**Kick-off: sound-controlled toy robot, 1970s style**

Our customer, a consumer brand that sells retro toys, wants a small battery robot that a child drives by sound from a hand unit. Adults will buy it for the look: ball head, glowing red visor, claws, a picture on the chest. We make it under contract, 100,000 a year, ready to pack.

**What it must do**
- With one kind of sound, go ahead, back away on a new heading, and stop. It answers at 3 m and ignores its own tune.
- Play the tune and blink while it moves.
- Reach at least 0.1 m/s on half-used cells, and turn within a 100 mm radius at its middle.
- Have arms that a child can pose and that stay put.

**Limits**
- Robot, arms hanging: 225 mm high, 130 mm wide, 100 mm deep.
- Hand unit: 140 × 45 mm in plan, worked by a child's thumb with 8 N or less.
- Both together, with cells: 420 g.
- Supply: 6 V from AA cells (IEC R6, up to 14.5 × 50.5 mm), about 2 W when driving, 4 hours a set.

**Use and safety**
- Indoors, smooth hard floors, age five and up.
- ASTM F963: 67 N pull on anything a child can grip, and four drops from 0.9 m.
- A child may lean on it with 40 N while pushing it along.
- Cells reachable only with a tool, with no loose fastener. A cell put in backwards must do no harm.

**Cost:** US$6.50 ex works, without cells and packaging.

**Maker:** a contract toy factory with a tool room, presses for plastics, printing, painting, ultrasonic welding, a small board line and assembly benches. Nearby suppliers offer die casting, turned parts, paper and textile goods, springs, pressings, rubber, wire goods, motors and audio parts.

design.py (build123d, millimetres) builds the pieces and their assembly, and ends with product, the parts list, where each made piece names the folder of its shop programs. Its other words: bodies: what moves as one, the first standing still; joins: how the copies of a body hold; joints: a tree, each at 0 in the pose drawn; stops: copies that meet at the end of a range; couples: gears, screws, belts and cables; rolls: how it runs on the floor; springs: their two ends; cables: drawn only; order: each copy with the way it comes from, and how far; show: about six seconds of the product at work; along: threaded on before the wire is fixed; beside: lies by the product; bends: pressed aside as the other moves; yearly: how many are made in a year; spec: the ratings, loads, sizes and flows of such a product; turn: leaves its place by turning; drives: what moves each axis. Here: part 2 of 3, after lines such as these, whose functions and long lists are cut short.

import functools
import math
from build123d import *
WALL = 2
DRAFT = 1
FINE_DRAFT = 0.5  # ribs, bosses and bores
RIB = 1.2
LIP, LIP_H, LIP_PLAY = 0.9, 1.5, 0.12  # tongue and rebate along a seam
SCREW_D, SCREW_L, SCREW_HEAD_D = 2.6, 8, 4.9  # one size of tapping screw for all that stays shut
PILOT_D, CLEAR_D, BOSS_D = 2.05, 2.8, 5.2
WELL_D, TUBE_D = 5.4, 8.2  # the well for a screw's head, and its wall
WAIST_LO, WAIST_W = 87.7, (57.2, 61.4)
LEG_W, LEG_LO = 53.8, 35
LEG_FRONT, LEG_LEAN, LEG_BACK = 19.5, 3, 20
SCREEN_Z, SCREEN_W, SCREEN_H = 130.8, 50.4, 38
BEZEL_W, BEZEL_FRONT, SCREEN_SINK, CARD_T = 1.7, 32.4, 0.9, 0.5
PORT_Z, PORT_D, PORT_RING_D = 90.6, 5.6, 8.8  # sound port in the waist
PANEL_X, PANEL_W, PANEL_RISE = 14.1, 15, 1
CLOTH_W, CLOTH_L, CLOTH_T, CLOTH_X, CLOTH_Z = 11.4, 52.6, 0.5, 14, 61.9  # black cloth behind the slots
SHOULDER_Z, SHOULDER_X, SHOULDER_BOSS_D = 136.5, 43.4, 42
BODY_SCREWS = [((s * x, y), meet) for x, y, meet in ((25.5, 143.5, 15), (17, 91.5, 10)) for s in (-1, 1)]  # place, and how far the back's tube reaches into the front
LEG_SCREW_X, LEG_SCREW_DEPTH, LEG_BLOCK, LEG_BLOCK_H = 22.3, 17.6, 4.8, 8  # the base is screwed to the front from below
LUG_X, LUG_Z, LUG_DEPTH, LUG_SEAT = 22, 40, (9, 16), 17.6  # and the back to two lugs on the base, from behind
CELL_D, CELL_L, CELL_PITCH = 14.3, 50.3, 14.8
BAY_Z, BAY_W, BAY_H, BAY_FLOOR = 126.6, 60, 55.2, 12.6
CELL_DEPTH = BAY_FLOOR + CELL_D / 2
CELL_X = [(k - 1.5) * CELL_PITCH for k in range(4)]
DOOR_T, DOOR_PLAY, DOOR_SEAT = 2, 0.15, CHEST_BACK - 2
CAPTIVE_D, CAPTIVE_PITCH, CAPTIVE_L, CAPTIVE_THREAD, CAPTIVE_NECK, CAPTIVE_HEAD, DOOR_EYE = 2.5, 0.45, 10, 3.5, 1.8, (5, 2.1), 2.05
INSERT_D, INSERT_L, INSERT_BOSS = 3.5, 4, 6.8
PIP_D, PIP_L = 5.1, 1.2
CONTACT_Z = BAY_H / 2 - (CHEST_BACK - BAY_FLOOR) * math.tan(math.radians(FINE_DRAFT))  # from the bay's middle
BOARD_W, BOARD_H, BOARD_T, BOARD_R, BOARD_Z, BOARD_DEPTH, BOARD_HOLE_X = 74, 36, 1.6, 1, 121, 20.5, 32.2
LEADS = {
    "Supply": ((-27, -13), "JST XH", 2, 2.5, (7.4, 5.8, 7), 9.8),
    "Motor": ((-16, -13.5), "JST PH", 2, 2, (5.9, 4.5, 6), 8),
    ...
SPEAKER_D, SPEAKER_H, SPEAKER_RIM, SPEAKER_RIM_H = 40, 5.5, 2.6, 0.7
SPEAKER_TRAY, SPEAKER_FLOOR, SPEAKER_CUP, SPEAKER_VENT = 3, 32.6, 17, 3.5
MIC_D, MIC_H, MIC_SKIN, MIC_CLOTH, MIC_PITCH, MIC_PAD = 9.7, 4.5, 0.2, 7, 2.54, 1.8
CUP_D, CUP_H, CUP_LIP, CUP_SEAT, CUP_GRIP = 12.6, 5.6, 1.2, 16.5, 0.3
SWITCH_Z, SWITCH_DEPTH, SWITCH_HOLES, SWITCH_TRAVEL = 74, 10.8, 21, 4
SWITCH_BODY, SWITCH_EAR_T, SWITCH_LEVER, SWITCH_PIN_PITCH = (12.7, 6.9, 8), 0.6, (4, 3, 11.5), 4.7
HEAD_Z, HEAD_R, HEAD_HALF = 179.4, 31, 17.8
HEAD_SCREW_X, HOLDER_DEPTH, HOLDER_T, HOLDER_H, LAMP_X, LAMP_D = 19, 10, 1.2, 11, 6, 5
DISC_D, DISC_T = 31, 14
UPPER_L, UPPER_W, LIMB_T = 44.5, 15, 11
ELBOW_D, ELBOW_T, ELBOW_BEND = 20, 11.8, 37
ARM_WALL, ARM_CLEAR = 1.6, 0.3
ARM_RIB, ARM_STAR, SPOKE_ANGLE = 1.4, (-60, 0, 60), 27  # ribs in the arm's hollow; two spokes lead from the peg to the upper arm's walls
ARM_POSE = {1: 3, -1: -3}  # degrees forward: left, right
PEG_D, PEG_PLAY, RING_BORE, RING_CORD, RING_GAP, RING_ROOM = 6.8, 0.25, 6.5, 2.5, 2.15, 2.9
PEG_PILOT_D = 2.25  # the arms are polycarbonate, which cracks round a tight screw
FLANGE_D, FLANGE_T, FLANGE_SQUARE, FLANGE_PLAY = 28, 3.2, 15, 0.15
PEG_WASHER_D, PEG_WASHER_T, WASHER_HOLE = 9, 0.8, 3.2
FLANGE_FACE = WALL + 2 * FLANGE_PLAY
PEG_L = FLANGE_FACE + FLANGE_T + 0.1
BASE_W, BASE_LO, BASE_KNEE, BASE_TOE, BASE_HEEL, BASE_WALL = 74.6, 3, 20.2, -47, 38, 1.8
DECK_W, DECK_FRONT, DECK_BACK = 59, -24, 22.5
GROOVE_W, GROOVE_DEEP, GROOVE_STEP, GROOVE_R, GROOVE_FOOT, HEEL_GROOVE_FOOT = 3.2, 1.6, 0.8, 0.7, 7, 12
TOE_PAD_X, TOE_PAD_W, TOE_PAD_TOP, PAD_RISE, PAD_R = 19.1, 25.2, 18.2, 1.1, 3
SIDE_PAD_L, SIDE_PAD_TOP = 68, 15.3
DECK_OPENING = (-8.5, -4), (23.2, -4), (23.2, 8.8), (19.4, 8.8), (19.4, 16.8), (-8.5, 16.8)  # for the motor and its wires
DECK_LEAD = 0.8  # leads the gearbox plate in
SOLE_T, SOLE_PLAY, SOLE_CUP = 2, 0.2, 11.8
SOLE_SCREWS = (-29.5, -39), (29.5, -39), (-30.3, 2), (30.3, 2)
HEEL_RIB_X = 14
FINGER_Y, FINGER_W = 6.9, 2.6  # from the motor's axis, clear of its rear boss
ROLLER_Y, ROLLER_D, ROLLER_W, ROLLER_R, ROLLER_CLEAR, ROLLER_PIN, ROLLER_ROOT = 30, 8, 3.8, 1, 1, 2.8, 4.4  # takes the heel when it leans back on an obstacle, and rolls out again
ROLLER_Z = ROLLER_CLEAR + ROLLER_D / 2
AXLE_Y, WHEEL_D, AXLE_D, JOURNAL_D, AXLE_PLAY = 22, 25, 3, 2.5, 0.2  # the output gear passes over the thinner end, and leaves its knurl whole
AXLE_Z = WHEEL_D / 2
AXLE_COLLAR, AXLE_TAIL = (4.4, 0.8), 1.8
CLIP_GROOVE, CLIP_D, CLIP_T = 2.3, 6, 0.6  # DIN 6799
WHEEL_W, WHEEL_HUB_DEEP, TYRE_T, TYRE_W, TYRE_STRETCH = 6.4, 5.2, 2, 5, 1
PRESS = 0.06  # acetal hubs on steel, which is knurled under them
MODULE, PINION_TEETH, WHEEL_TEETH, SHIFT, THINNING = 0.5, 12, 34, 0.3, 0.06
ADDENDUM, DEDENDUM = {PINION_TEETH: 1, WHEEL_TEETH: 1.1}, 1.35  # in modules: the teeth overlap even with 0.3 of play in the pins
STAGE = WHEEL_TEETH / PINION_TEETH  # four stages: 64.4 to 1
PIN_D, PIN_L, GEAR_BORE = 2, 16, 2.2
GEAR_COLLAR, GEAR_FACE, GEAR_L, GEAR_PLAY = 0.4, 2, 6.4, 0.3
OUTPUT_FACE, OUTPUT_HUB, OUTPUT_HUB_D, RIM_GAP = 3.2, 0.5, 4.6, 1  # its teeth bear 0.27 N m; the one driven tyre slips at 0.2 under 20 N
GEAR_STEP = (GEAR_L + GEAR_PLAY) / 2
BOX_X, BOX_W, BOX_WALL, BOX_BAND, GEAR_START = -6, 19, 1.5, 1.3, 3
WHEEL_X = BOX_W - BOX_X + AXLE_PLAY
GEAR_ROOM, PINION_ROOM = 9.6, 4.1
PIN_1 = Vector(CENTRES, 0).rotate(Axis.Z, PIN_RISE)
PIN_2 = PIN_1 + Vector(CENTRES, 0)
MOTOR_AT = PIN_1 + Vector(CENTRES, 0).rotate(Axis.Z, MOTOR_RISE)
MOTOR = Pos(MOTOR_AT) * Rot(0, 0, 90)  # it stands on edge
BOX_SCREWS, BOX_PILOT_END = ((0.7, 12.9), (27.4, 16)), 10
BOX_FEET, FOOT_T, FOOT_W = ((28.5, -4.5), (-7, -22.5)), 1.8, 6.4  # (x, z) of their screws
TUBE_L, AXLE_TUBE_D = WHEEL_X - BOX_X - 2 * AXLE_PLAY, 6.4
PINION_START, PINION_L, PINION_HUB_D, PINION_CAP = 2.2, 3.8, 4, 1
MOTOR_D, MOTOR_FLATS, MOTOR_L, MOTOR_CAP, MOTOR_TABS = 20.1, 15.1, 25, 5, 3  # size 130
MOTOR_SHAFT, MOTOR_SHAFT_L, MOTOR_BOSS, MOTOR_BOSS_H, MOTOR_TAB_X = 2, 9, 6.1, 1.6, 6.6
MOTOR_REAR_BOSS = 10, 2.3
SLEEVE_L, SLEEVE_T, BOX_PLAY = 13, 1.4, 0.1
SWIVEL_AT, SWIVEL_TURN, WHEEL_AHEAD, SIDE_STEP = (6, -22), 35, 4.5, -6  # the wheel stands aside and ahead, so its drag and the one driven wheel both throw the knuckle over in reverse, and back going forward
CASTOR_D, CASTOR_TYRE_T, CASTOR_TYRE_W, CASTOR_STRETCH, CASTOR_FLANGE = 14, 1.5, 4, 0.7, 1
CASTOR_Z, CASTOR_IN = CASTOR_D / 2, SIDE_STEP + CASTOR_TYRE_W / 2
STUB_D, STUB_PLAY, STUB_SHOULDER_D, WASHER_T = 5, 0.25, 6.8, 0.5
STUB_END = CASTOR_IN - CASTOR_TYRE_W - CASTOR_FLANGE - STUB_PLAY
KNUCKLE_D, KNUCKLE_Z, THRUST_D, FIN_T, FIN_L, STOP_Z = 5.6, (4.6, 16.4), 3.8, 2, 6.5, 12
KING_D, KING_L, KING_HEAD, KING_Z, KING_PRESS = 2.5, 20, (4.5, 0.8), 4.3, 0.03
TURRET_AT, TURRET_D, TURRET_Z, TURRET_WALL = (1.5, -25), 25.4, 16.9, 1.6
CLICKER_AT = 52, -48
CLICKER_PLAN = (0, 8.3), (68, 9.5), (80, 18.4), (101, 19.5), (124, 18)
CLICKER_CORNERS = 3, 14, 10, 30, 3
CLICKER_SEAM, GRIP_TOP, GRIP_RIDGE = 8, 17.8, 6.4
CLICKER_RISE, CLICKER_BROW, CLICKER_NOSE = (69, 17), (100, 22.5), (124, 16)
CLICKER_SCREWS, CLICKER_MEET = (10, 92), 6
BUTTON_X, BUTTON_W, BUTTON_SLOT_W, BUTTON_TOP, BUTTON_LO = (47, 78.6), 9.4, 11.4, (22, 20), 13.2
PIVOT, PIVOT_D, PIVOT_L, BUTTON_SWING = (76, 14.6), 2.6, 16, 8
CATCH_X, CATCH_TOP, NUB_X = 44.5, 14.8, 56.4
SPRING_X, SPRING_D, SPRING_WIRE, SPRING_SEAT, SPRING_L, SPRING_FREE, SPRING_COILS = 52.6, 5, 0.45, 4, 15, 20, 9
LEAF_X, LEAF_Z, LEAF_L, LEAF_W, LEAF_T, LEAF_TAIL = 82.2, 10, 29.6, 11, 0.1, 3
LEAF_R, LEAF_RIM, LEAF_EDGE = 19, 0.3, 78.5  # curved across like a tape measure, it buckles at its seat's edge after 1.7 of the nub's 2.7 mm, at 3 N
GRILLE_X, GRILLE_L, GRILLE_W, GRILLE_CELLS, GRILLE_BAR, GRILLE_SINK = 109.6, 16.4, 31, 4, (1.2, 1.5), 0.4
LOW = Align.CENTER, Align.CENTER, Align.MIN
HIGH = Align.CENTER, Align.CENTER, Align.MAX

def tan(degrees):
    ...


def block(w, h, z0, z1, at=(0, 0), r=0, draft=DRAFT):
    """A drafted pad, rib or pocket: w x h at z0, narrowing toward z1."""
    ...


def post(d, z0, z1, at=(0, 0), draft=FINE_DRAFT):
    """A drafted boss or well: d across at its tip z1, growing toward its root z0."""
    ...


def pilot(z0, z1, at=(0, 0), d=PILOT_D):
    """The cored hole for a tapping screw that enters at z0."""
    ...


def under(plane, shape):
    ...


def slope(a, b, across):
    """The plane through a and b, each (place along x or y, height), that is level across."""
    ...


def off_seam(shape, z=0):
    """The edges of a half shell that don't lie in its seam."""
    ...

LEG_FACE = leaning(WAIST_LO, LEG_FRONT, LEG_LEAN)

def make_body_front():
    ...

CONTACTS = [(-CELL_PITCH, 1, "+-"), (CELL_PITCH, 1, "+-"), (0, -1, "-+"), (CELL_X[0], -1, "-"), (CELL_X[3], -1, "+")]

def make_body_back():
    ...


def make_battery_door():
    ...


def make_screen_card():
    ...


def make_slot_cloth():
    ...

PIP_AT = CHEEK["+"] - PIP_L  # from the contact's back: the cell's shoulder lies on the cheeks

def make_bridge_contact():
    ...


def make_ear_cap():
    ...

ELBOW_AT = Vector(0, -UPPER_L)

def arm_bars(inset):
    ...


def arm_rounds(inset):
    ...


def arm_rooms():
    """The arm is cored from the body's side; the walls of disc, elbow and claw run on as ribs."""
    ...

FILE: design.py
def arm_rib(a, b, top):
    """A rib from a to b in the hollow of a part of the arm that is so thick"""
    way = Vector(b) - Vector(a)
    return Pos(Vector(a) + way / 2) * Rot(0, 0, math.degrees(math.atan2(way.Y, way.X))) * block(way.length, ARM_RIB, top - ARM_WALL, ARM_CLEAR, draft=FINE_DRAFT)


@functools.cache
def make_left_arm():
    roof = DISC_T - ARM_WALL
    top, foot = Vector(0, (ARM_WALL - DISC_D) / 2), ELBOW_AT + (0, (ELBOW_D - ARM_WALL) / 2)
    with BuildPart() as arm:
        add(arm_rounds(0) + arm_bars(0))
        add(arm_rooms(), mode=Mode.SUBTRACT)
        # the peg and its gussets, the disc's rim that bears on the shoulder, and a rib along the upper arm
        add(post(PEG_D, roof, -PEG_L))
        chamfer(arm.edges().group_by(Axis.Z)[0], 0.4)
        for span, edge in (FLANGE_SQUARE - 1, 0), (DISC_D - ARM_WALL - 0.6, ARM_CLEAR):
            add([Rot(0, 0, angle) * block(ARM_RIB, span, roof, edge, draft=FINE_DRAFT) for angle in ARM_STAR])
        with BuildSketch():
            Circle(DISC_D / 2 - 0.2)
            Circle(DISC_D / 2 - ARM_WALL + 0.2, mode=Mode.SUBTRACT)
        extrude(amount=ARM_CLEAR)
        add(arm_rib(top, foot, LIMB_T))
        # a pull at the claw twists the upper arm: spokes in the disc, a diamond between the walls and a star in the elbow brace it
        for s in (-1, 1):
            add(arm_rib((0, 0), top.rotate(Axis.Z, s * SPOKE_ANGLE), DISC_T))
            add([arm_rib(end, (top + foot) / 2 + (s * (UPPER_W / 2 - ARM_WALL + 0.5), 0), LIMB_T) for end in (top, foot)])
        add([Pos(ELBOW_AT) * Rot(0, 0, angle) * block(ARM_RIB, ELBOW_D - ARM_WALL, ELBOW_T - ARM_WALL, ARM_CLEAR, draft=FINE_DRAFT) for angle in ARM_STAR])
        add(pilot(-PEG_L, roof, d=PEG_PILOT_D), mode=Mode.SUBTRACT)
    return arm.part


def make_right_arm():
    with BuildPart() as arm:
        add(make_left_arm())
        mirror(about=Plane.YZ, mode=Mode.REPLACE)
    return arm.part


def make_shoulder_flange():
    """The arm turns in it, on the ring in its mouth. Its square lies in the body's wall, and its disc behind that wall."""
    with BuildPart() as flange:
        add(post(FLANGE_D, -FLANGE_FACE - FLANGE_T, -FLANGE_FACE, draft=DRAFT))
        chamfer(flange.edges().group_by(Axis.Z)[-1], 0.6)
        add(block(FLANGE_SQUARE, FLANGE_SQUARE, -FLANGE_FACE, -FLANGE_PLAY, r=1))
        with BuildSketch(Plane.XZ):
            bore, seat = (PEG_D + PEG_PLAY) / 2, PEG_D / 2 + RING_GAP
            Polygon((0, 0), (0, -PEG_L), (bore, -PEG_L), (bore, -RING_ROOM - 0.3), (bore + 0.3, -RING_ROOM), (seat, -RING_ROOM), (seat, -1), (seat + 0.45, 0), align=None)
        revolve(axis=Axis.Z, mode=Mode.SUBTRACT)
    return flange.part


# ---------------------------------------------------------------- base and sole
BASE_Y = (BASE_TOE + BASE_HEEL) / 2
DECK_UNDER = LEG_LO - BASE_WALL
SOLE_TOP = BASE_LO + SOLE_T
LEG_SCREWS = [(s * LEG_SCREW_X, -LEG_SCREW_DEPTH) for s in (-1, 1)]


@functools.cache
def base_form(inset=0):
    lean = (BASE_KNEE - BASE_LO) * tan(DRAFT)
    slopes = [slope((BASE_TOE + lean, BASE_KNEE), (DECK_FRONT, LEG_LO), "x"), slope((BASE_HEEL - lean, BASE_KNEE), (DECK_BACK, LEG_LO), "x")]
    slopes += [slope((s * (BASE_W / 2 - lean), BASE_KNEE), (s * DECK_W / 2, LEG_LO), "y") for s in (-1, 1)]
    with BuildPart() as form:
        add(block(BASE_W - 2 * inset, BASE_HEEL - BASE_TOE - 2 * inset, BASE_LO, LEG_LO - inset, (0, BASE_Y)))
        for face in slopes:
            split(bisect_by=face.offset(-inset), keep=Keep.BOTTOM)
        if inset in (0, BASE_WALL):
            fillet(off_seam(form, BASE_LO), 0.6 if inset else 1)
    return form.part


def foot_grooves(grow=0):
    """The groove between the feet, over toe and heel; grown, the ridge behind it."""
    spans = (BASE_TOE - 3, -20.6 + grow, BASE_LO - 1), (LEG_BACK - 0.8 - grow, BASE_HEEL + 3, HEEL_GROOVE_FOOT - grow)
    return [block(GROOVE_W + 0.4 + 2 * grow, b - a, LEG_LO + 1, foot, (0, (a + b) / 2), draft=FINE_DRAFT) - base_form(GROOVE_DEEP + grow) for a, b, foot in spans]


def base_pad(w, h, top, at, edge_along):
    with BuildPart() as pad:
        add(block(w, h, BASE_LO, top, at))
        fillet(pad.edges().group_by(Axis.Z)[-1].filter_by(edge_along), PAD_R)
        fillet([e for e in off_seam(pad, BASE_LO) if abs(e.tangent_at(0.5).dot(edge_along.direction)) < 0.5], 0.5)
    return pad.part


@functools.cache
def base_room():
    return base_form(BASE_WALL).cut(*foot_grooves(BASE_WALL - 0.1))


def groove_step():
    """At its foot the toe's groove is shallower."""
    return block(GROOVE_W + 1, GROOVE_DEEP, BASE_LO, GROOVE_FOOT, (0, BASE_TOE + GROOVE_STEP + GROOVE_DEEP / 2))


def lug_pilots():
    return [Plane((s * LUG_X, 0, LUG_Z), z_dir=(0, 1, 0)) * pilot(LUG_DEPTH[1], LUG_DEPTH[0]) for s in (-1, 1)]


@functools.cache
def make_base():
    inside = base_form(BASE_WALL / 2)
    with BuildPart() as base:
        add(base_form())
        add(foot_grooves(), mode=Mode.SUBTRACT)
        skin = base_form().shell()
        fillet([e for e in off_seam(base, BASE_LO) if abs(e.center().X) < GROOVE_W and e.center().Y < DECK_FRONT + 2 and abs(e.tangent_at(0.5).X) < 0.1 and skin.distance_to(e @ 0.5) < 0.01], GROOVE_R)
        add(groove_step())
        add([base_pad(TOE_PAD_W, 4, TOE_PAD_TOP, (s * TOE_PAD_X, BASE_TOE - PAD_RISE + 2), Axis.Y) for s in (-1, 1)])
        add(base_pad(BASE_W + 2 * PAD_RISE, SIDE_PAD_L, SIDE_PAD_TOP, (0, BASE_Y), Axis.X))
        add(base_room(), mode=Mode.SUBTRACT)
        # bosses and ledges for the sole, a rib over the gearbox, lugs and holes in the deck
        for x, y in SOLE_SCREWS:
            add(post(BOSS_D, LEG_LO, BASE_LO + SOLE_CUP, (x, y)) & inside)
            add(pilot(BASE_LO + SOLE_CUP, 22.4 if y < 0 else 27.4, (x, y)), mode=Mode.SUBTRACT)
        add([block(RIB + 0.3, 5, LEG_LO, SOLE_TOP, (s * HEEL_RIB_X, BASE_HEEL - BASE_WALL + 0.2), draft=FINE_DRAFT) & inside for s in (-1, 1)])
        x, y, z = box_to_robot(*BOX_SCREWS[0], BOX_W - 2.5)
        add(block(RIB + 0.2, 5, LEG_LO, z + BOSS_D / 2 + 0.3, (x, y), draft=FINE_DRAFT) & inside)
        add([block(LEG_BLOCK, LUG_DEPTH[1] - LUG_DEPTH[0], LEG_LO, LUG_Z + BOSS_D / 2, (s * LUG_X, sum(LUG_DEPTH) / 2), draft=FINE_DRAFT) for s in (-1, 1)])
        add(lug_pilots(), mode=Mode.SUBTRACT)
        add([block(6, RIB, LEG_LO, LEG_LO + 1.6, (x, y), draft=5) for x, y in ((-14, LEG_BACK - WALL - 0.75), (-14, -19.9), (14, -19.9))])  # set the legs in place
        add([block(RIB, 8, LEG_LO, LEG_LO + 1.6, (s * (LEG_W / 2 - WALL - 0.95), -9), draft=5) for s in (-1, 1)])
        with BuildSketch(Plane.XY.offset(DECK_UNDER)):
            Polygon(*DECK_OPENING, align=None)
            with Locations(*LEG_SCREWS):
                Circle(CLEAR_D / 2)
        extrude(amount=BASE_WALL, mode=Mode.SUBTRACT)
        (x, front), (_, back) = DECK_OPENING[0], DECK_OPENING[-1]
        with BuildSketch(Plane.XZ.offset(-back)):
            Polygon((x - DECK_LEAD, DECK_UNDER), (x, DECK_UNDER), (x, DECK_UNDER + DECK_LEAD), align=None)
        extrude(amount=back - front, mode=Mode.SUBTRACT)
    return base.part


def box_to_robot(a, b, u):
    """A point of the gearbox, in the robot's frame."""
    return BOX_X - u, AXLE_Y - a, AXLE_Z + b


FEET = [box_to_robot(a, 0, u)[:2] for a, u in BOX_FEET]
MOTOR_END, MOTOR_Y, MOTOR_Z = box_to_robot(MOTOR_AT.X, MOTOR_AT.Y, -MOTOR_L)
KING_TOP = KING_Z + KING_L


def turret_room():
    """The hollow in which the knuckle swings, with the stops for its fin and the king pin's blind hole."""
    with BuildPart() as room:
        add(post(TURRET_D, BASE_LO, TURRET_Z, TURRET_AT, DRAFT))
        for angle, s in ((0, 1), (SWIVEL_TURN, -1)):
            add(Pos(*SWIVEL_AT) * Rot(0, 0, angle) * block(1.5, 10, TURRET_Z, STOP_Z, (s * (FIN_T + 1.5) / 2, 9), draft=FINE_DRAFT), mode=Mode.SUBTRACT)
        add(post(KING_D - KING_PRESS, TURRET_Z, KING_TOP, SWIVEL_AT, 0))
    return room.part


def sole_wells():
    return [post(WELL_D, BASE_LO, BASE_LO + SOLE_CUP - BASE_WALL, at) for at in SOLE_SCREWS]


@functools.cache
def make_sole_plate():
    inset = BASE_WALL + SOLE_PLAY
    with BuildPart() as sole:
        with BuildSketch(Plane.XY.offset(BASE_LO)):
            with Locations((0, BASE_Y)):
                RectangleRounded(BASE_W - 2 * inset, BASE_HEEL - BASE_TOE - 2 * inset, 1)
            with Locations((0, BASE_TOE)):
                Rectangle(GROOVE_W + 2 * inset, 2 * (GROOVE_DEEP + inset), mode=Mode.SUBTRACT)
        extrude(amount=SOLE_T, taper=DRAFT)
        with BuildSketch(Plane.XY.offset(BASE_LO)):  # windows for wheels, gearbox and heel roller
            with Locations((0, AXLE_Y)), GridLocations(2 * WHEEL_X + WHEEL_W, 0, 2, 1):
                Rectangle(WHEEL_W + 2, 22)
            with Locations((BOX_X - BOX_W / 2, AXLE_Y - 6.6)):
                Rectangle(BOX_W + 0.6, 31)
            with Locations((ROLLER_W / 2 + 0.3, ROLLER_Y)):  # this edge keeps the roller on its pin
                Rectangle(ROLLER_W / 2 - BOX_X + BOX_WALL + 0.8, ROLLER_D + 0.8, align=(Align.MAX, Align.CENTER))
        extrude(amount=SOLE_T, mode=Mode.SUBTRACT)
        add(post(TURRET_D + 2 * TURRET_WALL, SOLE_TOP, TURRET_Z + TURRET_WALL, TURRET_AT, DRAFT))
        add(post(KING_D + 2 * TURRET_WALL, TURRET_Z + TURRET_WALL, KING_TOP + TURRET_WALL, SWIVEL_AT))
        add(turret_room(), mode=Mode.SUBTRACT)
        add([post(TUBE_D, SOLE_TOP, BASE_LO + SOLE_CUP, at) for at in SOLE_SCREWS])
        add(sole_wells() + [post(CLEAR_D, BASE_LO, BASE_LO + SOLE_CUP, at, 0) for at in SOLE_SCREWS], mode=Mode.SUBTRACT)
        for at in FEET:
            add(post(BOSS_D, SOLE_TOP, AXLE_Z - FOOT_T / 2, at))
            add(pilot(AXLE_Z - FOOT_T / 2, SOLE_TOP - 0.7, at), mode=Mode.SUBTRACT)
        lead = slope((MOTOR_END + 0.1, MOTOR_Z - 2.5), (MOTOR_END + 0.9, MOTOR_Z - 1), "y")
        for y in MOTOR_Y - FINGER_Y, MOTOR_Y + FINGER_Y:  # two fingers keep the motor in its sleeve
            add(under(lead, block(1.6, FINGER_W, SOLE_TOP, MOTOR_Z - 1, (MOTOR_END + 0.9, y), draft=FINE_DRAFT)))
            add(block(4, 1.4, SOLE_TOP, MOTOR_Z - 3, (MOTOR_END + 2.4, y), draft=FINE_DRAFT))
            add(block(4, 1.4, SOLE_TOP, MOTOR_Z - 11, (MOTOR_END - 1.4, y), draft=FINE_DRAFT))
        add(block(2 * HEEL_RIB_X - 4, RIB, SOLE_TOP, SOLE_TOP + 3, (0, BASE_HEEL - inset - 0.9)))  # stiffens the strip behind the roller
    return sole.part


STUB = Plane((0, -WHEEL_AHEAD, CASTOR_Z), x_dir=(0, 1, 0), z_dir=(1, 0, 0))


def stub_pilot():
    return STUB * pilot(STUB_END, STUB_END + SCREW_L + 0.2)


def make_steering_knuckle():
    with BuildPart() as knuckle:
        for z in KNUCKLE_Z:
            add(post(KNUCKLE_D + 0.2 - 2 * abs(z - CASTOR_Z) * tan(FINE_DRAFT), CASTOR_Z, z))
        add(post(THRUST_D, KNUCKLE_Z[1], TURRET_Z, draft=0))
        add(block(FIN_T + 0.1, FIN_L, CASTOR_Z, KNUCKLE_Z[1] - 0.4, (0, FIN_L / 2), draft=FINE_DRAFT))
        add([STUB * post(STUB_SHOULDER_D, CASTOR_IN + STUB_PLAY / 2, 1, draft=0), STUB * post(STUB_D, 0, STUB_END, draft=0)])
        add(stub_pilot(), mode=Mode.SUBTRACT)
        Hole((KING_D + AXLE_PLAY) / 2)
    return knuckle.part


def make_king_pin():  # knurled where it sits in the sole plate
    with BuildPart() as pin:
        Cylinder(KING_D / 2, KING_L, align=LOW)
        chamfer(pin.edges().group_by(Axis.Z)[-1], 0.3)
        Cylinder(KING_HEAD[0] / 2, KING_HEAD[1], align=HIGH)
    return pin.part


def make_steering_wheel():
    r, bore, w = CASTOR_D / 2 - CASTOR_TYRE_T, (STUB_D + STUB_PLAY) / 2, CASTOR_TYRE_W + CASTOR_FLANGE
    with BuildPart() as wheel:
        with BuildSketch(Plane.XZ):
            Polygon((bore + 0.3, 0), (r - 0.35, 0), (r - 0.05, 0.3), (r, CASTOR_TYRE_W), (r + 0.7, CASTOR_TYRE_W), (r + 0.7, w), (bore, w), (bore, 0.3), align=None)
        revolve(axis=Axis.Z)
    return wheel.part


def rubber_tyre(d, wide, thick, stretch):
    """Drawn as moulded; on its wheel the outside grows by most of the stretch"""
    with BuildPart() as tyre:
        Cylinder(d / 2, wide, align=LOW)
        fillet(tyre.edges().filter_by(GeomType.CIRCLE), 0.7)
        Hole(d / 2 - thick - stretch / 2)
    return tyre.part


def make_steering_tyre():
    return rubber_tyre(CASTOR_D, CASTOR_TYRE_W, CASTOR_TYRE_T, CASTOR_STRETCH)


def make_heel_roller():
    with BuildPart() as roller:
        Cylinder(ROLLER_D / 2, ROLLER_W)
        fillet(roller.edges().filter_by(GeomType.CIRCLE), ROLLER_R)
        Hole((ROLLER_PIN + STUB_PLAY) / 2)
    return roller.part


# ---------------------------------------------------------------- drive
def gear_outline(teeth, shift):
    """Involute teeth of 20 degrees, one of them on +x."""
    pitch, angle = MODULE * teeth / 2, math.radians(20)
    base, tip, root = pitch * math.cos(angle), pitch + MODULE * (ADDENDUM[teeth] + shift), pitch - MODULE * (DEDENDUM - shift)
    involute = lambda a: math.tan(a) - a
    at_base = (MODULE * (math.pi / 2 + 2 * shift * math.tan(angle)) - THINNING) / (2 * pitch) + involute(angle)
    half = lambda r: math.degrees(at_base - involute(math.acos(min(base / r, 1))))
    with BuildSketch() as outline:
        with BuildLine():
            for k in range(teeth):
                at = lambda r, s, n=k: Vector(r, 0).rotate(Axis.Z, 360 * n / teeth + s * half(r))
                for s in (-1, 1):
                    Line(at(root, s), at(base, s))
                    ThreePointArc(at(base, s), at((base + tip) / 2, s), at(tip, s))
                Line(at(tip, -1), at(tip, 1))
                Line(at(root, 1), at(root, -1, k + 1))
        make_face()
    return outline.sketch


PINION_DEEP = MOTOR_SHAFT_L - PINION_START


def pinion_bore():
    """Blind: the pinion is pressed home on the shaft's end."""
    r = (MOTOR_SHAFT - PRESS) / 2
    return Solid.make_cylinder(r, PINION_DEEP) + Solid.make_cone(r + 0.3, r, 0.3)


def make_pinion():
    with BuildPart() as pinion:
        with BuildSketch():
            add(gear_outline(PINION_TEETH, SHIFT))
        extrude(amount=PINION_L)
        add(post(PINION_HUB_D, PINION_L, PINION_DEEP + PINION_CAP))
        add(pinion_bore(), mode=Mode.SUBTRACT)
    return pinion.part


def make_compound_gear():
    with BuildPart() as gear:
        Cylinder(2.2, GEAR_COLLAR, align=LOW)
        with BuildSketch(Plane.XY.offset(GEAR_COLLAR)):
            add(gear_outline(WHEEL_TEETH, -SHIFT))
        extrude(amount=GEAR_FACE)
        with BuildSketch(Plane.XY.offset(GEAR_COLLAR + GEAR_FACE)):
            add(gear_outline(PINION_TEETH, SHIFT))
        extrude(amount=GEAR_L - GEAR_COLLAR - GEAR_FACE)
        Hole(GEAR_BORE / 2)
    return gear.part


STACK_END = GEAR_START + 2 * GEAR_STEP + GEAR_L
OUTPUT_AT = STACK_END - GEAR_L + GEAR_COLLAR + GEAR_FACE + RIM_GAP
OUTPUT_END = OUTPUT_AT + OUTPUT_FACE + OUTPUT_HUB


def make_output_gear():
    with BuildPart() as gear:  # alike on both faces
        with BuildSketch():
            add(gear_outline(WHEEL_TEETH, -SHIFT))
        extrude(amount=OUTPUT_FACE)
        add(post(OUTPUT_HUB_D, -OUTPUT_HUB, OUTPUT_FACE + OUTPUT_HUB, draft=0))
        Hole((AXLE_D - PRESS) / 2)
        chamfer(gear.edges().filter_by(GeomType.CIRCLE).filter_by(lambda e: e.radius < AXLE_D / 2 and e.is_closed), 0.3)
    return gear.part


# along the axle, from the robot's middle toward the driven wheel
GEAR_SEAT = OUTPUT_AT - OUTPUT_HUB - BOX_X, OUTPUT_END - BOX_X - 0.5
AXLE_ENDS = -WHEEL_X - WHEEL_W - AXLE_TAIL, WHEEL_X + WHEEL_HUB_DEEP
CLIP_X = WHEEL_X + WHEEL_W + AXLE_PLAY
CLIP_SEAT = -CLIP_X - CLIP_T - 0.05, -CLIP_X


def axle_profile():
    """As headed: the output gear stops on the collar, and the driven wheel on the axle's end."""
    r, thin, collar, point = AXLE_D / 2, JOURNAL_D / 2, AXLE_COLLAR[0] / 2, 0.3
    (tail, end), (shoulder, step) = AXLE_ENDS, GEAR_SEAT
    back = shoulder - AXLE_COLLAR[1]
    return (0, tail), (r - point, tail), (r, tail + point), (r, back), (collar, back), (collar, shoulder), (r, shoulder), (r, step), (thin, step + 0.5), (thin, end - point), (thin - point, end), (0, end)


def make_axle():
    with BuildPart() as axle:  # knurled under the output gear and the driven wheel
        with BuildSketch(Plane.XZ):
            Polygon(*axle_profile(), align=None)
            with Locations((CLIP_GROOVE / 2, CLIP_SEAT[0])):
                Rectangle(AXLE_D, CLIP_SEAT[1] - CLIP_SEAT[0], align=Align.MIN, mode=Mode.SUBTRACT)
        revolve(axis=Axis.Z)
    return axle.part


def road_wheel(bore, deep):
    r, seat = WHEEL_D / 2 - TYRE_T, WHEEL_W - TYRE_W
    with BuildPart() as wheel:
        with BuildSketch(Plane.XZ):
            inner = (0, 0), (2.8, 0), (2.85, 2.5), (r - 1.6, 2.5), (r - 1.5, 0.5), (r + 0.9, 0.5), (r + 0.9, seat), (r, seat)
            outer = (r - 0.05, WHEEL_W - 0.3), (r - 0.35, WHEEL_W), (r - 1.5, WHEEL_W), (r - 1.6, 4.1), (2.85, 4.1), (2.8, WHEEL_W), (0, WHEEL_W)
            Polygon(*inner, *outer, align=None)
            Polygon((0, 0), (bore / 2 + 0.3, 0), (bore / 2, 0.3), (bore / 2, deep), (0, deep), align=None, mode=Mode.SUBTRACT)
        revolve(axis=Axis.Z)
    return wheel.part


def make_drive_wheel():
    return road_wheel(JOURNAL_D - PRESS, WHEEL_HUB_DEEP)


def make_idle_wheel():
    """On the inside of the reverse turn: it runs free, so that no tyre has to skid."""
    return road_wheel(AXLE_D + AXLE_PLAY, WHEEL_W)


def make_tyre():
    return rubber_tyre(WHEEL_D, TYRE_W, TYRE_T, TYRE_STRETCH)


def belt_round(circles):
    """The outline of a belt round circles (centre, radius), given against the clock."""
    ends = []
    for (a, ra), (b, rb) in zip(circles, circles[1:] + circles[:1]):
        way = Vector(b) - Vector(a)
        out = way.normalized().rotate(Axis.Z, -math.degrees(math.acos((ra - rb) / way.length)))
        ends.append((Vector(a) + out * ra, Vector(b) + out * rb))
    with BuildSketch() as outline:
        with BuildLine():
            for (p, q), (n, _) in zip(ends, ends[1:] + ends[:1]):
                Line(p, q)
                TangentArc(q, n, tangent=q - p)
        make_face()
    return outline.sketch


def box_outline(inset=0):
    r, ear = GEAR_ROOM + BOX_BAND - inset, BOSS_D / 2 + 0.2 - inset
    return belt_round([((0, 0), r), (PIN_2, r), (BOX_SCREWS[1], ear), (BOX_SCREWS[0], ear)])


def box_form(inset, z0, z1):
    with BuildPart() as form:
        with BuildSketch(Plane.XY.offset(z0)):
            add(box_outline(inset))
        extrude(amount=z1 - z0, taper=FINE_DRAFT)
        with BuildSketch(Plane.XY.offset(z0)):
            with Locations(MOTOR_AT):
                Circle(PINION_ROOM + BOX_BAND - inset)
        extrude(amount=z1 - z0, taper=FINE_DRAFT)
    return form.part


def box_boss_cores():
    return [post(CLEAR_D, BOX_W, BOX_PILOT_END, at) for at in BOX_SCREWS]


def make_gearbox_case():
    floor = BOX_W - BOX_WALL
    with BuildPart() as case:
        add(box_form(0, BOX_WALL, BOX_W))
        add(box_form(BOX_BAND, BOX_WALL, floor), mode=Mode.SUBTRACT)
        for at in BOX_SCREWS:
            add(post(BOSS_D, floor, BOX_WALL, at))
            add(pilot(BOX_WALL, BOX_PILOT_END, at), mode=Mode.SUBTRACT)
        add(box_boss_cores(), mode=Mode.SUBTRACT)
        tops = (PIN_1, STACK_END), (PIN_2, STACK_END - GEAR_STEP)
        for at, top in tops:
            add(post(4.3, floor, top + GEAR_PLAY / 2, tuple(at)))
            add(post(PIN_D + 0.04, top, (BOX_W + PIN_L) / 2 + 0.1, tuple(at), 0), mode=Mode.SUBTRACT)
        add(post(5.6, floor, OUTPUT_END + AXLE_PLAY))
        Hole((JOURNAL_D + AXLE_PLAY) / 2)
    return case.part


def motor_outline(grow=0):
    with BuildSketch() as outline:
        Circle(MOTOR_D / 2 + grow)
        Rectangle(30, MOTOR_FLATS + 2 * grow, mode=Mode.INTERSECT)
    return outline.sketch


def axle_tube_room():
    return post(AXLE_D + 0.8, BOX_WALL, 3 - TUBE_L)


def make_gearbox_plate():
    roller, shoulder = (AXLE_Y - ROLLER_Y, ROLLER_Z - AXLE_Z), BOX_X + ROLLER_W / 2 + 0.2
    with BuildPart() as sleeve:
        with BuildSketch():
            add(motor_outline(SLEEVE_T + 0.1))
        extrude(amount=SLEEVE_L, taper=DRAFT)
        with BuildSketch():
            add(motor_outline(BOX_PLAY))
        extrude(amount=SLEEVE_L + 1, taper=-0.6, mode=Mode.SUBTRACT)
    with BuildPart() as rim:  # sets the plate in the case
        with BuildSketch(Plane.XY.offset(BOX_WALL)):
            add(box_outline(BOX_BAND + BOX_PLAY))
            add(box_outline(BOX_BAND + BOX_PLAY + 1), mode=Mode.SUBTRACT)
            with Locations((12, 9)):
                Rectangle(60, 30, align=(Align.CENTER, Align.MIN), mode=Mode.SUBTRACT)
        extrude(amount=1.2)
    with BuildPart() as plate:
        with BuildSketch():
            add(box_outline())
            with Locations(MOTOR):
                add(motor_outline(SLEEVE_T + 0.1))
            with Locations(roller):
                Circle(ROLLER_ROOT / 2 + 0.5)
        extrude(amount=BOX_WALL)
        add([post(ROLLER_ROOT, 0, shoulder, roller), post(ROLLER_PIN, shoulder, BOX_X - ROLLER_W / 2, roller, 0)])  # the heel roller's pin
        add([rim.part, MOTOR * Rot(180, 0, 0) * sleeve.part, post(AXLE_TUBE_D, 0, -TUBE_L)])
        for a, u in BOX_FEET:  # slotted feet
            add(block(FOOT_W + (2.4 if a < 0 else 0), FOOT_T - 2 * u * tan(FINE_DRAFT), 0, u - 3, (a + (1.2 if a < 0 else 0), 0), draft=FINE_DRAFT))
            with BuildSketch(Plane.XZ):
                SlotCenterPoint((a, u - 3), (a, u), CLEAR_D)
            extrude(amount=FOOT_T, both=True, mode=Mode.SUBTRACT)
        for at, top in (PIN_1, GEAR_START), (PIN_2, GEAR_START + GEAR_STEP):
            add(post(4.3, BOX_WALL, top - GEAR_PLAY / 2, tuple(at)))
            add(post(PIN_D + 0.04, top, (BOX_W - PIN_L) / 2 - 0.1, tuple(at), 0), mode=Mode.SUBTRACT)
        add([axle_tube_room(), post(AXLE_D + AXLE_PLAY, 3 - TUBE_L, -TUBE_L, draft=0), post(2 * PINION_ROOM - 0.4, 0, BOX_WALL, tuple(MOTOR_AT), 0)], mode=Mode.SUBTRACT)
        add([post(CLEAR_D, 0, BOX_WALL, at, 0) for at in BOX_SCREWS], mode=Mode.SUBTRACT)
    return plate.part


# ---------------------------------------------------------------- hand clicker
NOSE_FACE = slope(CLICKER_BROW, CLICKER_NOSE, "y")
NOSE_FALL = (CLICKER_BROW[1] - CLICKER_NOSE[1]) / (CLICKER_NOSE[0] - CLICKER_BROW[0])


def clicker_plan(inset=0):
    with BuildSketch() as plan:
        Polygon(*[(x, -y) for x, y in CLICKER_PLAN], *CLICKER_PLAN[::-1], align=None)
        for (x, y), r in zip(CLICKER_PLAN, CLICKER_CORNERS):
            fillet(plan.vertices().filter_by(lambda v: math.dist((v.X, abs(v.Y)), (x, y)) < 0.01), r)
        if inset:
            offset(amount=-inset)
    return plan.sketch


@functools.cache
def clicker_top_form(inset=0):
    with BuildPart() as form:
        with BuildSketch(Plane.XY.offset(CLICKER_SEAM)):
            add(clicker_plan(inset))
        extrude(amount=CLICKER_BROW[1] - CLICKER_SEAM + 1, taper=1.5)
        with BuildSketch(Plane.XZ) as side:
            Polygon((-5, 0), (CLICKER_NOSE[0] + 5, 0), (CLICKER_NOSE[0] + 5, CLICKER_NOSE[1] - 5 * NOSE_FALL), CLICKER_BROW, CLICKER_RISE, (-5, CLICKER_RISE[1]), align=None)
            for corner, r in (CLICKER_BROW, 3), (CLICKER_RISE, 30):
                fillet(side.vertices().sort_by_distance(corner)[0], r)
            if inset:
                offset(amount=-inset)
        extrude(amount=30, both=True, mode=Mode.INTERSECT)
        if not inset:
            rim = [e for f in form.faces() if abs(f.normal_at().Z) < 0.1 for e in f.edges() if min(v.Z for v in e.vertices()) > CLICKER_SEAM + 1]
            fillet(rim, 1.8)
            with BuildSketch(Plane.YZ.offset(2)):  # the ridge along the grip
                Polygon((-GRIP_RIDGE, CLICKER_RISE[1] - 0.1), (GRIP_RIDGE, CLICKER_RISE[1] - 0.1), (0, GRIP_TOP), align=None)
            ridge = extrude(amount=BUTTON_X[0] + 14, mode=Mode.PRIVATE)
            add(under(slope((2, CLICKER_RISE[1] - 0.1), (5, GRIP_TOP), "y"), ridge))
    return form.part


@functools.cache
def clicker_bottom_form(inset=0):
    with BuildPart() as form:
        with BuildSketch():
            add(clicker_plan(inset))
        extrude(amount=CLICKER_SEAM - inset, taper=1.5)
        if not inset:
            fillet(form.edges().group_by(Axis.Z)[-1], 2)
    return Pos(0, 0, CLICKER_SEAM) * Rot(180, 0, 0) * form.part


def clicker_band(outer, inner, high):
    with BuildPart() as band:
        with BuildSketch(Plane.XY.offset(CLICKER_SEAM)):
            add(clicker_plan(outer))
            add(clicker_plan(inner), mode=Mode.SUBTRACT)
        extrude(amount=high)
    return band.part


def saddles(z0):
    """Half bearings for the button's pivot, from z0 to its axis"""
    bore = Solid.make_cylinder(PIVOT_D / 2 + 0.1, PIVOT_L + 2, Plane((PIVOT[0], -PIVOT_L / 2 - 1, PIVOT[1]), z_dir=(0, 1, 0)))
    return [block(6, 1.7, z0, PIVOT[1], (PIVOT[0], s * (BUTTON_SLOT_W / 2 + 0.95)), draft=FINE_DRAFT) - bore for s in (-1, 1)]


def clicker_wells():
    return [post(WELL_D, 0, CLICKER_MEET - WALL, (x, 0)) for x in CLICKER_SCREWS]


def leaf_trough(inset=0):
    """The cylinder on which the leaf's underside lies"""
    return Solid.make_cylinder(LEAF_R - inset, LEAF_L + 2, Plane((LEAF_X + LEAF_TAIL + 1, 0, LEAF_Z + LEAF_R), x_dir=(0, 0, 1), z_dir=(-1, 0, 0)))

def make_clicker_bottom():
    swing = math.radians(BUTTON_SWING)
    stop_x = CATCH_X + 2.4
    stop = PIVOT[1] - (PIVOT[1] - BUTTON_LO) / math.cos(swing) - (PIVOT[0] - stop_x) * math.tan(swing)
    with BuildPart() as shell:
        add(clicker_bottom_form())
        add(clicker_bottom_form(WALL), mode=Mode.SUBTRACT)
        add(clicker_band(WALL - LIP, WALL, LIP_H))
        # screw cups, pivot saddles, spring post, stop and the leaf's seat
        add([post(TUBE_D, WALL, CLICKER_MEET, (x, 0)) for x in CLICKER_SCREWS])
        add(clicker_wells() + [post(CLEAR_D, 0, CLICKER_MEET, (x, 0), 0) for x in CLICKER_SCREWS], mode=Mode.SUBTRACT)
        add(saddles(WALL))
        add([block(w, h, WALL, SPRING_SEAT, (SPRING_X, 0)) for w, h in ((SPRING_D + 1, RIB), (RIB, SPRING_D + 1))])
        add(post(3, WALL, SPRING_SEAT + 6, (SPRING_X, 0)))
        add(under(slope((stop_x, stop), (stop_x + 1, stop + math.tan(swing)), "y"), block(RIB + 0.2, 7, WALL, stop + 1, (stop_x, 0), draft=FINE_DRAFT)))
        seat = [post(BOSS_D + 0.4, WALL, LEAF_Z + 0.8, (LEAF_X, 0))]
        seat += [block(RIB + 0.2, LEAF_W + 1.4, WALL, LEAF_Z + 0.8, (x, 0), draft=FINE_DRAFT) for x in (LEAF_EDGE + 0.6, LEAF_X + LEAF_TAIL - 0.4)]
        add([part - leaf_trough() for part in seat])
        add(pilot(LEAF_Z + 0.2, WALL - 0.6, (LEAF_X, 0)), mode=Mode.SUBTRACT)
    return shell.part


def clicker_windows():
    button = block(BUTTON_X[1] - BUTTON_X[0] + 0.2, BUTTON_SLOT_W + 0.2, 24, PIVOT[1] - 1, (sum(BUTTON_X) / 2, 0), r=0.6, draft=FINE_DRAFT)
    return [button, block(GRILLE_L + 0.4, GRILLE_W + 0.4, 24, 12, (GRILLE_X, 0), r=0.8, draft=FINE_DRAFT)]


def make_clicker_top():
    inside = clicker_top_form(WALL / 2)
    with BuildPart() as shell:
        add(clicker_top_form())
        add([clicker_top_form(WALL), clicker_band(WALL - LIP - LIP_PLAY, WALL + 0.5, LIP_H + 0.2)], mode=Mode.SUBTRACT)
        # screw bosses, upper saddles and the pad that stops the button
        for x, top in zip(CLICKER_SCREWS, (GRIP_TOP - 0.4, CLICKER_BROW[1] - 1.4)):
            boss = post(BOSS_D, 24, CLICKER_MEET, (x, 0))
            add([boss & inside, under(Plane.XY.offset(CLICKER_SEAM + 1), boss)])
            add(pilot(CLICKER_MEET, top - WALL, (x, 0)), mode=Mode.SUBTRACT)
        add([saddle & inside for saddle in saddles(20)])
        add(block(3.4, 6, GRIP_TOP - 1, CATCH_TOP, (CATCH_X + 1, 0)))
        add(clicker_windows(), mode=Mode.SUBTRACT)
    return shell.part


def button_form(inset=0):
    x0, x1 = BUTTON_X[0] + 1 + inset, BUTTON_X[1] - 0.4 - inset
    with BuildPart() as form:
        add(block(x1 - x0, BUTTON_W - 2 * inset, BUTTON_LO, 24, ((x0 + x1) / 2, 0)))
        split(bisect_by=slope(*zip(BUTTON_X, BUTTON_TOP), "y").offset(-inset), keep=Keep.BOTTOM)
        fillet(form.edges().filter_by(Axis.Y).sort_by(Axis.Z)[-1], 3 - inset)
    return form.part


def make_clicker_button():
    with BuildPart() as button:
        add(button_form())
        add(block(2, BUTTON_SLOT_W - 0.4, BUTTON_LO, BUTTON_TOP[1] + 0.2, (BUTTON_X[1] - 1.4, 0)))
        # pivot, catch, spring seat and the nub that presses the leaf
        with Locations((PIVOT[0], 0, PIVOT[1])):
            Cylinder(PIVOT_D / 2, PIVOT_L, rotation=(90, 0, 0))
        with Locations((CATCH_X, 0, BUTTON_LO)):
            Box(4.4, 5.6, CATCH_TOP - BUTTON_LO, align=(Align.MIN, Align.CENTER, Align.MIN))
        add(button_form(1.4), mode=Mode.SUBTRACT)
        seat = SPRING_SEAT + SPRING_L
        add([block(w, h, seat + 1.8, seat, (SPRING_X, 0)) for w, h in ((SPRING_D + 0.6, RIB), (RIB, BUTTON_W - 2))])
        add(post(2.8, seat + 1.8, seat - 3, (SPRING_X, 0)))
        add(block(1.4, BUTTON_W - 2.4, BUTTON_TOP[1], LEAF_Z, (NUB_X, 0), draft=FINE_DRAFT) & leaf_trough(LEAF_T))
    return button.part


def make_clicker_grille():
    cell = [(size - (GRILLE_CELLS + 1) * bar) / GRILLE_CELLS for size, bar in zip((GRILLE_L, GRILLE_W), GRILLE_BAR)]
    slab = lambda w, h, lo, hi, r=0.8: under(NOSE_FACE.offset(hi), block(w, h, 10, 26, (GRILLE_X, 0), r=r, draft=0)).split(NOSE_FACE.offset(lo))
    with BuildPart() as grille:
        add(slab(GRILLE_L, GRILLE_W, -WALL, 0.2))
        add(slab(GRILLE_L + 2.6, GRILLE_W - 1.2, -WALL - 1, -WALL))  # flange under the shell
        with BuildSketch(Plane.XY.offset(10)):
            with Locations((GRILLE_X, 0)), GridLocations(cell[0] + GRILLE_BAR[0], cell[1] + GRILLE_BAR[1], GRILLE_CELLS, GRILLE_CELLS):
                Rectangle(*cell)
        extrude(amount=16, mode=Mode.SUBTRACT)
        with GridLocations(0, cell[1] + GRILLE_BAR[1], 1, GRILLE_CELLS):  # the cross bars lie under the long ones
            add(slab(GRILLE_L - 2 * GRILLE_BAR[0] - cell[0], cell[1], -GRILLE_SINK, 1, 0), mode=Mode.SUBTRACT)
    return grille.part


LEAF_ARC = 2 * math.degrees(math.asin((LEAF_W / 2 - LEAF_RIM) / LEAF_R))


def make_clicker_leaf():
    with BuildPart() as leaf:
        with BuildSketch(Plane.YZ.offset(LEAF_TAIL)):
            with BuildLine():
                curve = CenterArc((0, LEAF_R), LEAF_R - LEAF_T / 2, -90 - LEAF_ARC / 2, LEAF_ARC)
                for end, way in (0, -1), (1, 1):
                    Line(curve @ end, curve @ end + (curve % end) * way * LEAF_RIM)
            trace(line_width=LEAF_T)
        extrude(amount=-LEAF_L)
        Cylinder(CLEAR_D / 2, 2, mode=Mode.SUBTRACT)
    return leaf.part


def make_button_spring():
    with BuildPart() as spring:
        Cylinder(SPRING_D / 2, SPRING_L, align=LOW)
        Hole(SPRING_D / 2 - SPRING_WIRE)
    return spring.part


# ---------------------------------------------------------------- board and bought parts
def make_board():
    with BuildPart() as board:
        with BuildSketch():
            RectangleRounded(BOARD_W, BOARD_H, BOARD_R)
            with GridLocations(2 * BOARD_HOLE_X, 0, 2, 1):
                Circle(CLEAR_D / 2, mode=Mode.SUBTRACT)
        extrude(amount=BOARD_T)
    return board.part


def make_socket(lead):
    w, d, h = LEADS[lead][4]
    with BuildPart() as socket:
        Box(w, d, h, align=LOW)
        with Locations((0, 0, 1.6)):
            Box(w - 1, d - 1, h, align=LOW, mode=Mode.SUBTRACT)
            with Locations((0, -d / 2, 1)):
                Box(1.2, 1.2, h, align=LOW, mode=Mode.SUBTRACT)  # keyway
    return socket.part


def make_plug(lead):
    (w, d, h), plugged = LEADS[lead][4:]
    with BuildPart() as plug:
        with Locations((0, 0, 1.6)):
            Box(w - 1, d - 1, h - 1.6, align=LOW)
            with Locations((0, -d / 2 + 0.3, 1.2)):
                Box(1, 0.6, h - 2.8, align=LOW)  # key
        with Locations((0, 0, h)):
            Box(w - 0.1, d, plugged - h, align=LOW)
    return plug.part


def make_door_screw():
    r, neck, (head, high), run = CAPTIVE_D / 2, CAPTIVE_NECK / 2, CAPTIVE_HEAD, CAPTIVE_THREAD - CAPTIVE_L
    with BuildPart() as screw:
        with BuildSketch(Plane.XZ):
            Polygon((0, -CAPTIVE_L), (r - 0.3, -CAPTIVE_L), (r, 0.3 - CAPTIVE_L), (r, run), (neck, run), (neck, 0), (head / 2, 0), (head / 2, 1), (1.5, high), (0, high), align=None)
        revolve(axis=Axis.Z)
        with Locations((0, 0, high)):
            Box(2.6, 0.6, 2.2, mode=Mode.SUBTRACT)
            Box(0.6, 2.6, 2.2, mode=Mode.SUBTRACT)
    return screw.part


def make_door_insert():
    with BuildPart() as insert:
        Cylinder(INSERT_D / 2, INSERT_L, align=HIGH)
        Hole(CAPTIVE_D / 2)
    return insert.part


def make_axle_clip():
    with BuildPart() as clip:
        with BuildSketch():
            Circle(CLIP_D / 2)
            Circle(CLIP_GROOVE / 2, mode=Mode.SUBTRACT)
            Rectangle(CLIP_D, 0.84 * CLIP_GROOVE, align=(Align.MIN, Align.CENTER), mode=Mode.SUBTRACT)
        extrude(amount=CLIP_T)
    return clip.part


def make_screw():
    with BuildPart() as screw:
        with BuildSketch(Plane.XZ):
            Polygon((0, -SCREW_L), (0.25, -SCREW_L), (SCREW_D / 2, 2.1 - SCREW_L), (SCREW_D / 2, 0), (SCREW_HEAD_D / 2, 0), (SCREW_HEAD_D / 2, 1.25), (1.65, 2.15), (0, 2.15), align=None)
        revolve(axis=Axis.Z)
        with Locations((0, 0, 2.15)):
            Box(2.6, 0.6, 2.2, mode=Mode.SUBTRACT)
            Box(0.6, 2.6, 2.2, mode=Mode.SUBTRACT)
    return screw.part


def make_gear_pin():
    with BuildPart() as pin:
        Cylinder(PIN_D / 2, PIN_L, align=LOW)
        chamfer(pin.edges().filter_by(GeomType.CIRCLE), 0.2)
    return pin.part


def make_stub_washer():
    with BuildPart() as washer:
        Cylinder(3.5, WASHER_T, align=LOW)
        Hole(WASHER_HOLE / 2)
    return washer.part


def make_shoulder_washer():
    with BuildPart() as washer:
        Cylinder(PEG_WASHER_D / 2, PEG_WASHER_T, align=LOW)
        Hole(WASHER_HOLE / 2)
    return washer.part


def make_friction_ring():
    with BuildPart() as ring:
        Torus((RING_BORE + RING_CORD) / 2, RING_CORD / 2)
    return ring.part


def make_cell():
    with BuildPart() as cell:
        Cylinder(CELL_D / 2, CELL_L - PIP_L, align=LOW)
        fillet(cell.edges().filter_by(GeomType.CIRCLE), 0.45)
        Cylinder(PIP_D / 2, CELL_L, align=LOW)
    return cell.part


def make_lamp():
    with BuildPart() as lamp:
        Cylinder(LAMP_D / 2, 8.6, align=LOW)
        fillet(lamp.edges().group_by(Axis.Z)[-1], LAMP_D / 2 - 0.1)
        Cylinder(2.9, 1, align=LOW)
        with GridLocations(2.5, 0, 2, 1):
            Box(0.5, 0.5, 4, align=HIGH)
    return lamp.part


def make_motor():
    with BuildPart() as motor:
        with BuildSketch():
            add(motor_outline())
        extrude(amount=MOTOR_CAP - MOTOR_L)
        fillet(motor.faces().sort_by(Axis.Z)[-1].edges(), 0.9)
        with BuildSketch(Plane.XY.offset(MOTOR_CAP - MOTOR_L)):
            add(motor_outline(-0.5))
        extrude(amount=-MOTOR_CAP)
        Cylinder(MOTOR_BOSS / 2, MOTOR_BOSS_H, align=LOW)
        Cylinder(MOTOR_SHAFT / 2 + 0.02, 2 * MOTOR_BOSS_H + 2, mode=Mode.SUBTRACT)
        with Locations((0, 0, -MOTOR_L)):
            Cylinder(MOTOR_REAR_BOSS[0] / 2, MOTOR_REAR_BOSS[1], align=HIGH)
            with GridLocations(2 * MOTOR_TAB_X, 0, 2, 1):
                Box(0.4, 2, MOTOR_TABS, align=HIGH)
    return motor.part


def make_motor_shaft():
    with BuildPart() as shaft:
        with Locations((0, 0, MOTOR_SHAFT_L)):
            Cylinder(MOTOR_SHAFT / 2, MOTOR_SHAFT_L + MOTOR_BOSS_H + 0.9, align=HIGH)
        chamfer(shaft.edges().group_by(Axis.Z)[-1], 0.2)
    return shaft.part


def make_motor_capacitor():
    with BuildPart() as capacitor:
        Cylinder(2.3, 1.8)
        fillet(capacitor.edges().filter_by(GeomType.CIRCLE), 0.7)
        with Locations((0, 0, 0.6)):
            Box(2 * MOTOR_TAB_X - 0.4, 0.5, 0.5)
    return capacitor.part


def make_switch_body():
    w, d, h = SWITCH_BODY
    with BuildPart() as body:
        Box(w, d, h, align=HIGH)
        with BuildSketch():
            SlotCenterToCenter(SWITCH_HOLES, d - 0.9)
            with GridLocations(SWITCH_HOLES, 0, 2, 1):
                Circle(CLEAR_D / 2, mode=Mode.SUBTRACT)
        extrude(amount=-SWITCH_EAR_T)
        Box(SWITCH_LEVER[0] + SWITCH_TRAVEL, SWITCH_LEVER[1] + 0.2, 4, mode=Mode.SUBTRACT)
        with Locations((0, 0, -h)), GridLocations(SWITCH_PIN_PITCH, 0, 3, 1):
            Box(1.2, 0.4, 3, align=HIGH)
    return body.part


def make_switch_lever():
    with BuildPart() as lever:
        with Locations((-SWITCH_TRAVEL / 2, 0, -1.95)):
            Box(*SWITCH_LEVER[:2], SWITCH_LEVER[2] + 1.95, align=LOW)
    return lever.part


def make_speaker_basket():
    a, b, g = SPEAKER_D / 2 - SPEAKER_RIM - 0.8, SPEAKER_FLOOR / 2, -SPEAKER_RIM_H
    with BuildPart() as basket:
        with BuildSketch(Plane.XZ):
            Polygon((0, -SPEAKER_TRAY), (b, -SPEAKER_TRAY), (a, g), (SPEAKER_D / 2, g), (SPEAKER_D / 2, g - 0.5), (a + 0.5, g - 0.5), (b + 0.4, -SPEAKER_TRAY - 0.5), (0, -SPEAKER_TRAY - 0.5), align=None)
        revolve(axis=Axis.Z)
        with PolarLocations((SPEAKER_CUP + SPEAKER_FLOOR) / 4, 6):
            Hole(SPEAKER_VENT / 2)
        with Locations((0, 0, -SPEAKER_H)):
            Cylinder(SPEAKER_CUP / 2, SPEAKER_H - SPEAKER_TRAY, align=LOW)  # the magnet in its cup
        fillet(basket.edges().group_by(Axis.Z)[0], 0.5)
        Cylinder(SPEAKER_D / 2, SPEAKER_RIM_H, align=HIGH)  # gasket
        Cylinder(SPEAKER_D / 2 - SPEAKER_RIM, SPEAKER_RIM_H, align=HIGH, mode=Mode.SUBTRACT)
        with Locations((0, (SPEAKER_FLOOR + SPEAKER_CUP) / 4, -SPEAKER_TRAY - 0.5)):
            Box(6.4, 6, 0.8, align=HIGH)  # terminals
    return basket.part


def make_speaker_cone():
    a, g, c = SPEAKER_D / 2 - SPEAKER_RIM, -SPEAKER_RIM_H, SPEAKER_CUP * 0.36
    roll, low = 0.07 * SPEAKER_D, 0.6 - SPEAKER_TRAY
    with BuildPart() as cone:
        with BuildSketch(Plane.XZ):
            with BuildLine():
                for up in (0, 0.25):
                    Line((a - 0.02, g + up), (a - 0.8, g + up))
                    ThreePointArc((a - 0.8, g + up), (a - 0.8 - roll / 2, g + up + 0.1 * roll), (a - 0.8 - roll, g + up))
                    Line((a - 0.8 - roll, g + up), (c, low + up))
                    ThreePointArc((c, low + up), (c / 2, low + up + 0.19 * c), (0, low + up + 0.25 * c))
                Line((a - 0.02, g), (a - 0.02, g + 0.25))
                Line((0, low + 0.25 * c), (0, low + 0.25 * c + 0.25))
            make_face()
        revolve(axis=Axis.Z)
    return cone.part


def make_microphone_can():
    with BuildPart() as can:
        Cylinder(MIC_D / 2, MIC_H, align=LOW)
        fillet(can.edges().group_by(Axis.Z)[-1], 0.25)
        fillet(can.edges().group_by(Axis.Z)[0], 0.15)
        Cylinder(MIC_D / 2 - 0.6, MIC_SKIN, align=LOW, mode=Mode.SUBTRACT)
        with Locations((0, 0, MIC_SKIN)):
            Cylinder(MIC_D / 2 - MIC_SKIN, MIC_H - 2 * MIC_SKIN, align=LOW, mode=Mode.SUBTRACT)
        with Locations((0, 0, MIC_H)):
            Cylinder(0.6, 1, mode=Mode.SUBTRACT)
    return can.part


def make_microphone_cloth():
    with BuildPart() as cloth:
        with Locations((0, 0, MIC_H)):
            Cylinder(MIC_CLOTH / 2, MIC_SKIN, align=LOW)
    return cloth.part


def make_microphone_back():
    with BuildPart() as back:
        with Locations((0, 0, MIC_SKIN)):
            Cylinder(MIC_D / 2 - MIC_SKIN, 0.4, align=LOW)
    return back.part


def make_microphone_pads():
    with BuildPart() as pads:
        with Locations((0, 0, MIC_SKIN)):
            with GridLocations(MIC_PITCH, 0, 2, 1):
                Cylinder(MIC_PAD / 2, 2 * MIC_SKIN, align=HIGH)
            with Locations((MIC_PITCH / 2, 0)):  # joins ground to the can
                Box(MIC_D / 2 - 0.6 - MIC_PITCH / 2, MIC_PAD / 2, 0.05, align=(Align.MIN, Align.CENTER, Align.MAX))
    return pads.part


def make_microphone_cup():
    with BuildPart() as cup:
        Cylinder(CUP_D / 2, CUP_H, align=HIGH)
        chamfer(cup.edges().group_by(Axis.Z)[-1], 0.4)
        with Locations((0, 0, -CUP_LIP)):
            Cylinder((MIC_D - CUP_GRIP) / 2, CUP_H, align=HIGH, mode=Mode.SUBTRACT)
        Hole(MIC_CLOTH / 2 + 0.2)
    return cup.part


# ---------------------------------------------------------------- places
FRONT = Plane.XZ.location
BACK = Plane((0, 0, 0), x_dir=(-1, 0, 0), z_dir=(0, 1, 0)).location
HEAD_FRONT, HEAD_BACK = FRONT * Pos(0, HEAD_Z), BACK * Pos(0, HEAD_Z)
BOX = Plane((BOX_X, AXLE_Y, AXLE_Z), x_dir=(0, -1, 0), z_dir=(-1, 0, 0)).location
BOARD = BACK * Pos(0, BOARD_Z, -BOARD_DEPTH)
MICROPHONE = FRONT * Pos(0, PORT_Z, CUP_SEAT - CUP_LIP - MIC_H) * Rot(0, 0, 180)  # its ground pad toward the black wire
CLICKER = Pos(*CLICKER_AT)
FLIP = Rot(180, 0, 0)
CASTOR_AT = SWIVEL_AT[0] + SIDE_STEP, SWIVEL_AT[1] - WHEEL_AHEAD, CASTOR_Z
CASTOR = Pos(*SWIVEL_AT) * STUB.location
SIDES = 1, -1  # the robot's left, its right


def outward(side, x, y, z):
    return Plane((side * x, y, z), x_dir=(0, side, 0), z_dir=(side, 0, 0)).location


def shoulder(side):
    return outward(side, SHOULDER_X, 0, SHOULDER_Z) * Rot(0, 0, -side * ARM_POSE[side])


def contact_places(kind):
    return [BACK * Plane((x, BAY_Z + end * CONTACT_Z, BAY_FLOOR), x_dir=(end, 0, 0), z_dir=(0, -end, 0)).location for x, end, poles in CONTACTS if poles == kind]


def cell_place(k):
    up = 1 if k % 2 else -1  # the plus end
    return Plane((CELL_X[k], CELL_DEPTH, BAY_Z + up * (CONTACT_Z - PIP_AT - CELL_L)), z_dir=(0, 0, up)).location


def on_board(lead):
    return BOARD * Pos(*LEADS[lead][0], BOARD_T)


def gear_turns():
    """The angles at which pinion, compound gears and output gear mesh."""
    centres, turns = [MOTOR_AT, PIN_1, PIN_2, PIN_1, Vector(0, 0)], [0]
    for a, b in zip(centres, centres[1:]):
        way = math.degrees(math.atan2(b.Y - a.Y, b.X - a.X))
        turns.append(way + 180 + (way - turns[-1]) / STAGE + 180 / WHEEL_TEETH)
    return turns


GEAR_PINS = PIN_1, PIN_2, PIN_1
TURNS = gear_turns()

if __name__ == "__main__":
    screw, gear, bridge = make_screw(), make_compound_gear(), make_bridge_contact()
    cell, tyre, washer = make_cell(), make_tyre(), make_shoulder_washer()
    ear, lamp, cloth, flange, ring, pin = make_ear_cap(), make_lamp(), make_slot_cloth(), make_shoulder_flange(), make_friction_ring(), make_gear_pin()
    cloth_seat = LEG_FACE.offset(PANEL_RISE - WALL - CLOTH_T).location
    assembly = Compound(children=[
        FRONT * make_body_front(),  # Body front-1
        BACK * make_body_back(),  # Body back-1
        *[BACK * Pos(*at, WALL - meet) * screw for at, meet in BODY_SCREWS],  # Body screw
        FRONT * Pos(0, SCREEN_Z, BEZEL_FRONT - SCREEN_SINK) * make_screen_card(),  # Screen card-1
        *[FRONT * cloth_seat * Pos(s * CLOTH_X, CLOTH_Z - WAIST_LO) * cloth for s in SIDES],  # Slot cloth
        BACK * Pos(0, BAY_Z, DOOR_SEAT) * make_battery_door(),  # Battery door-1
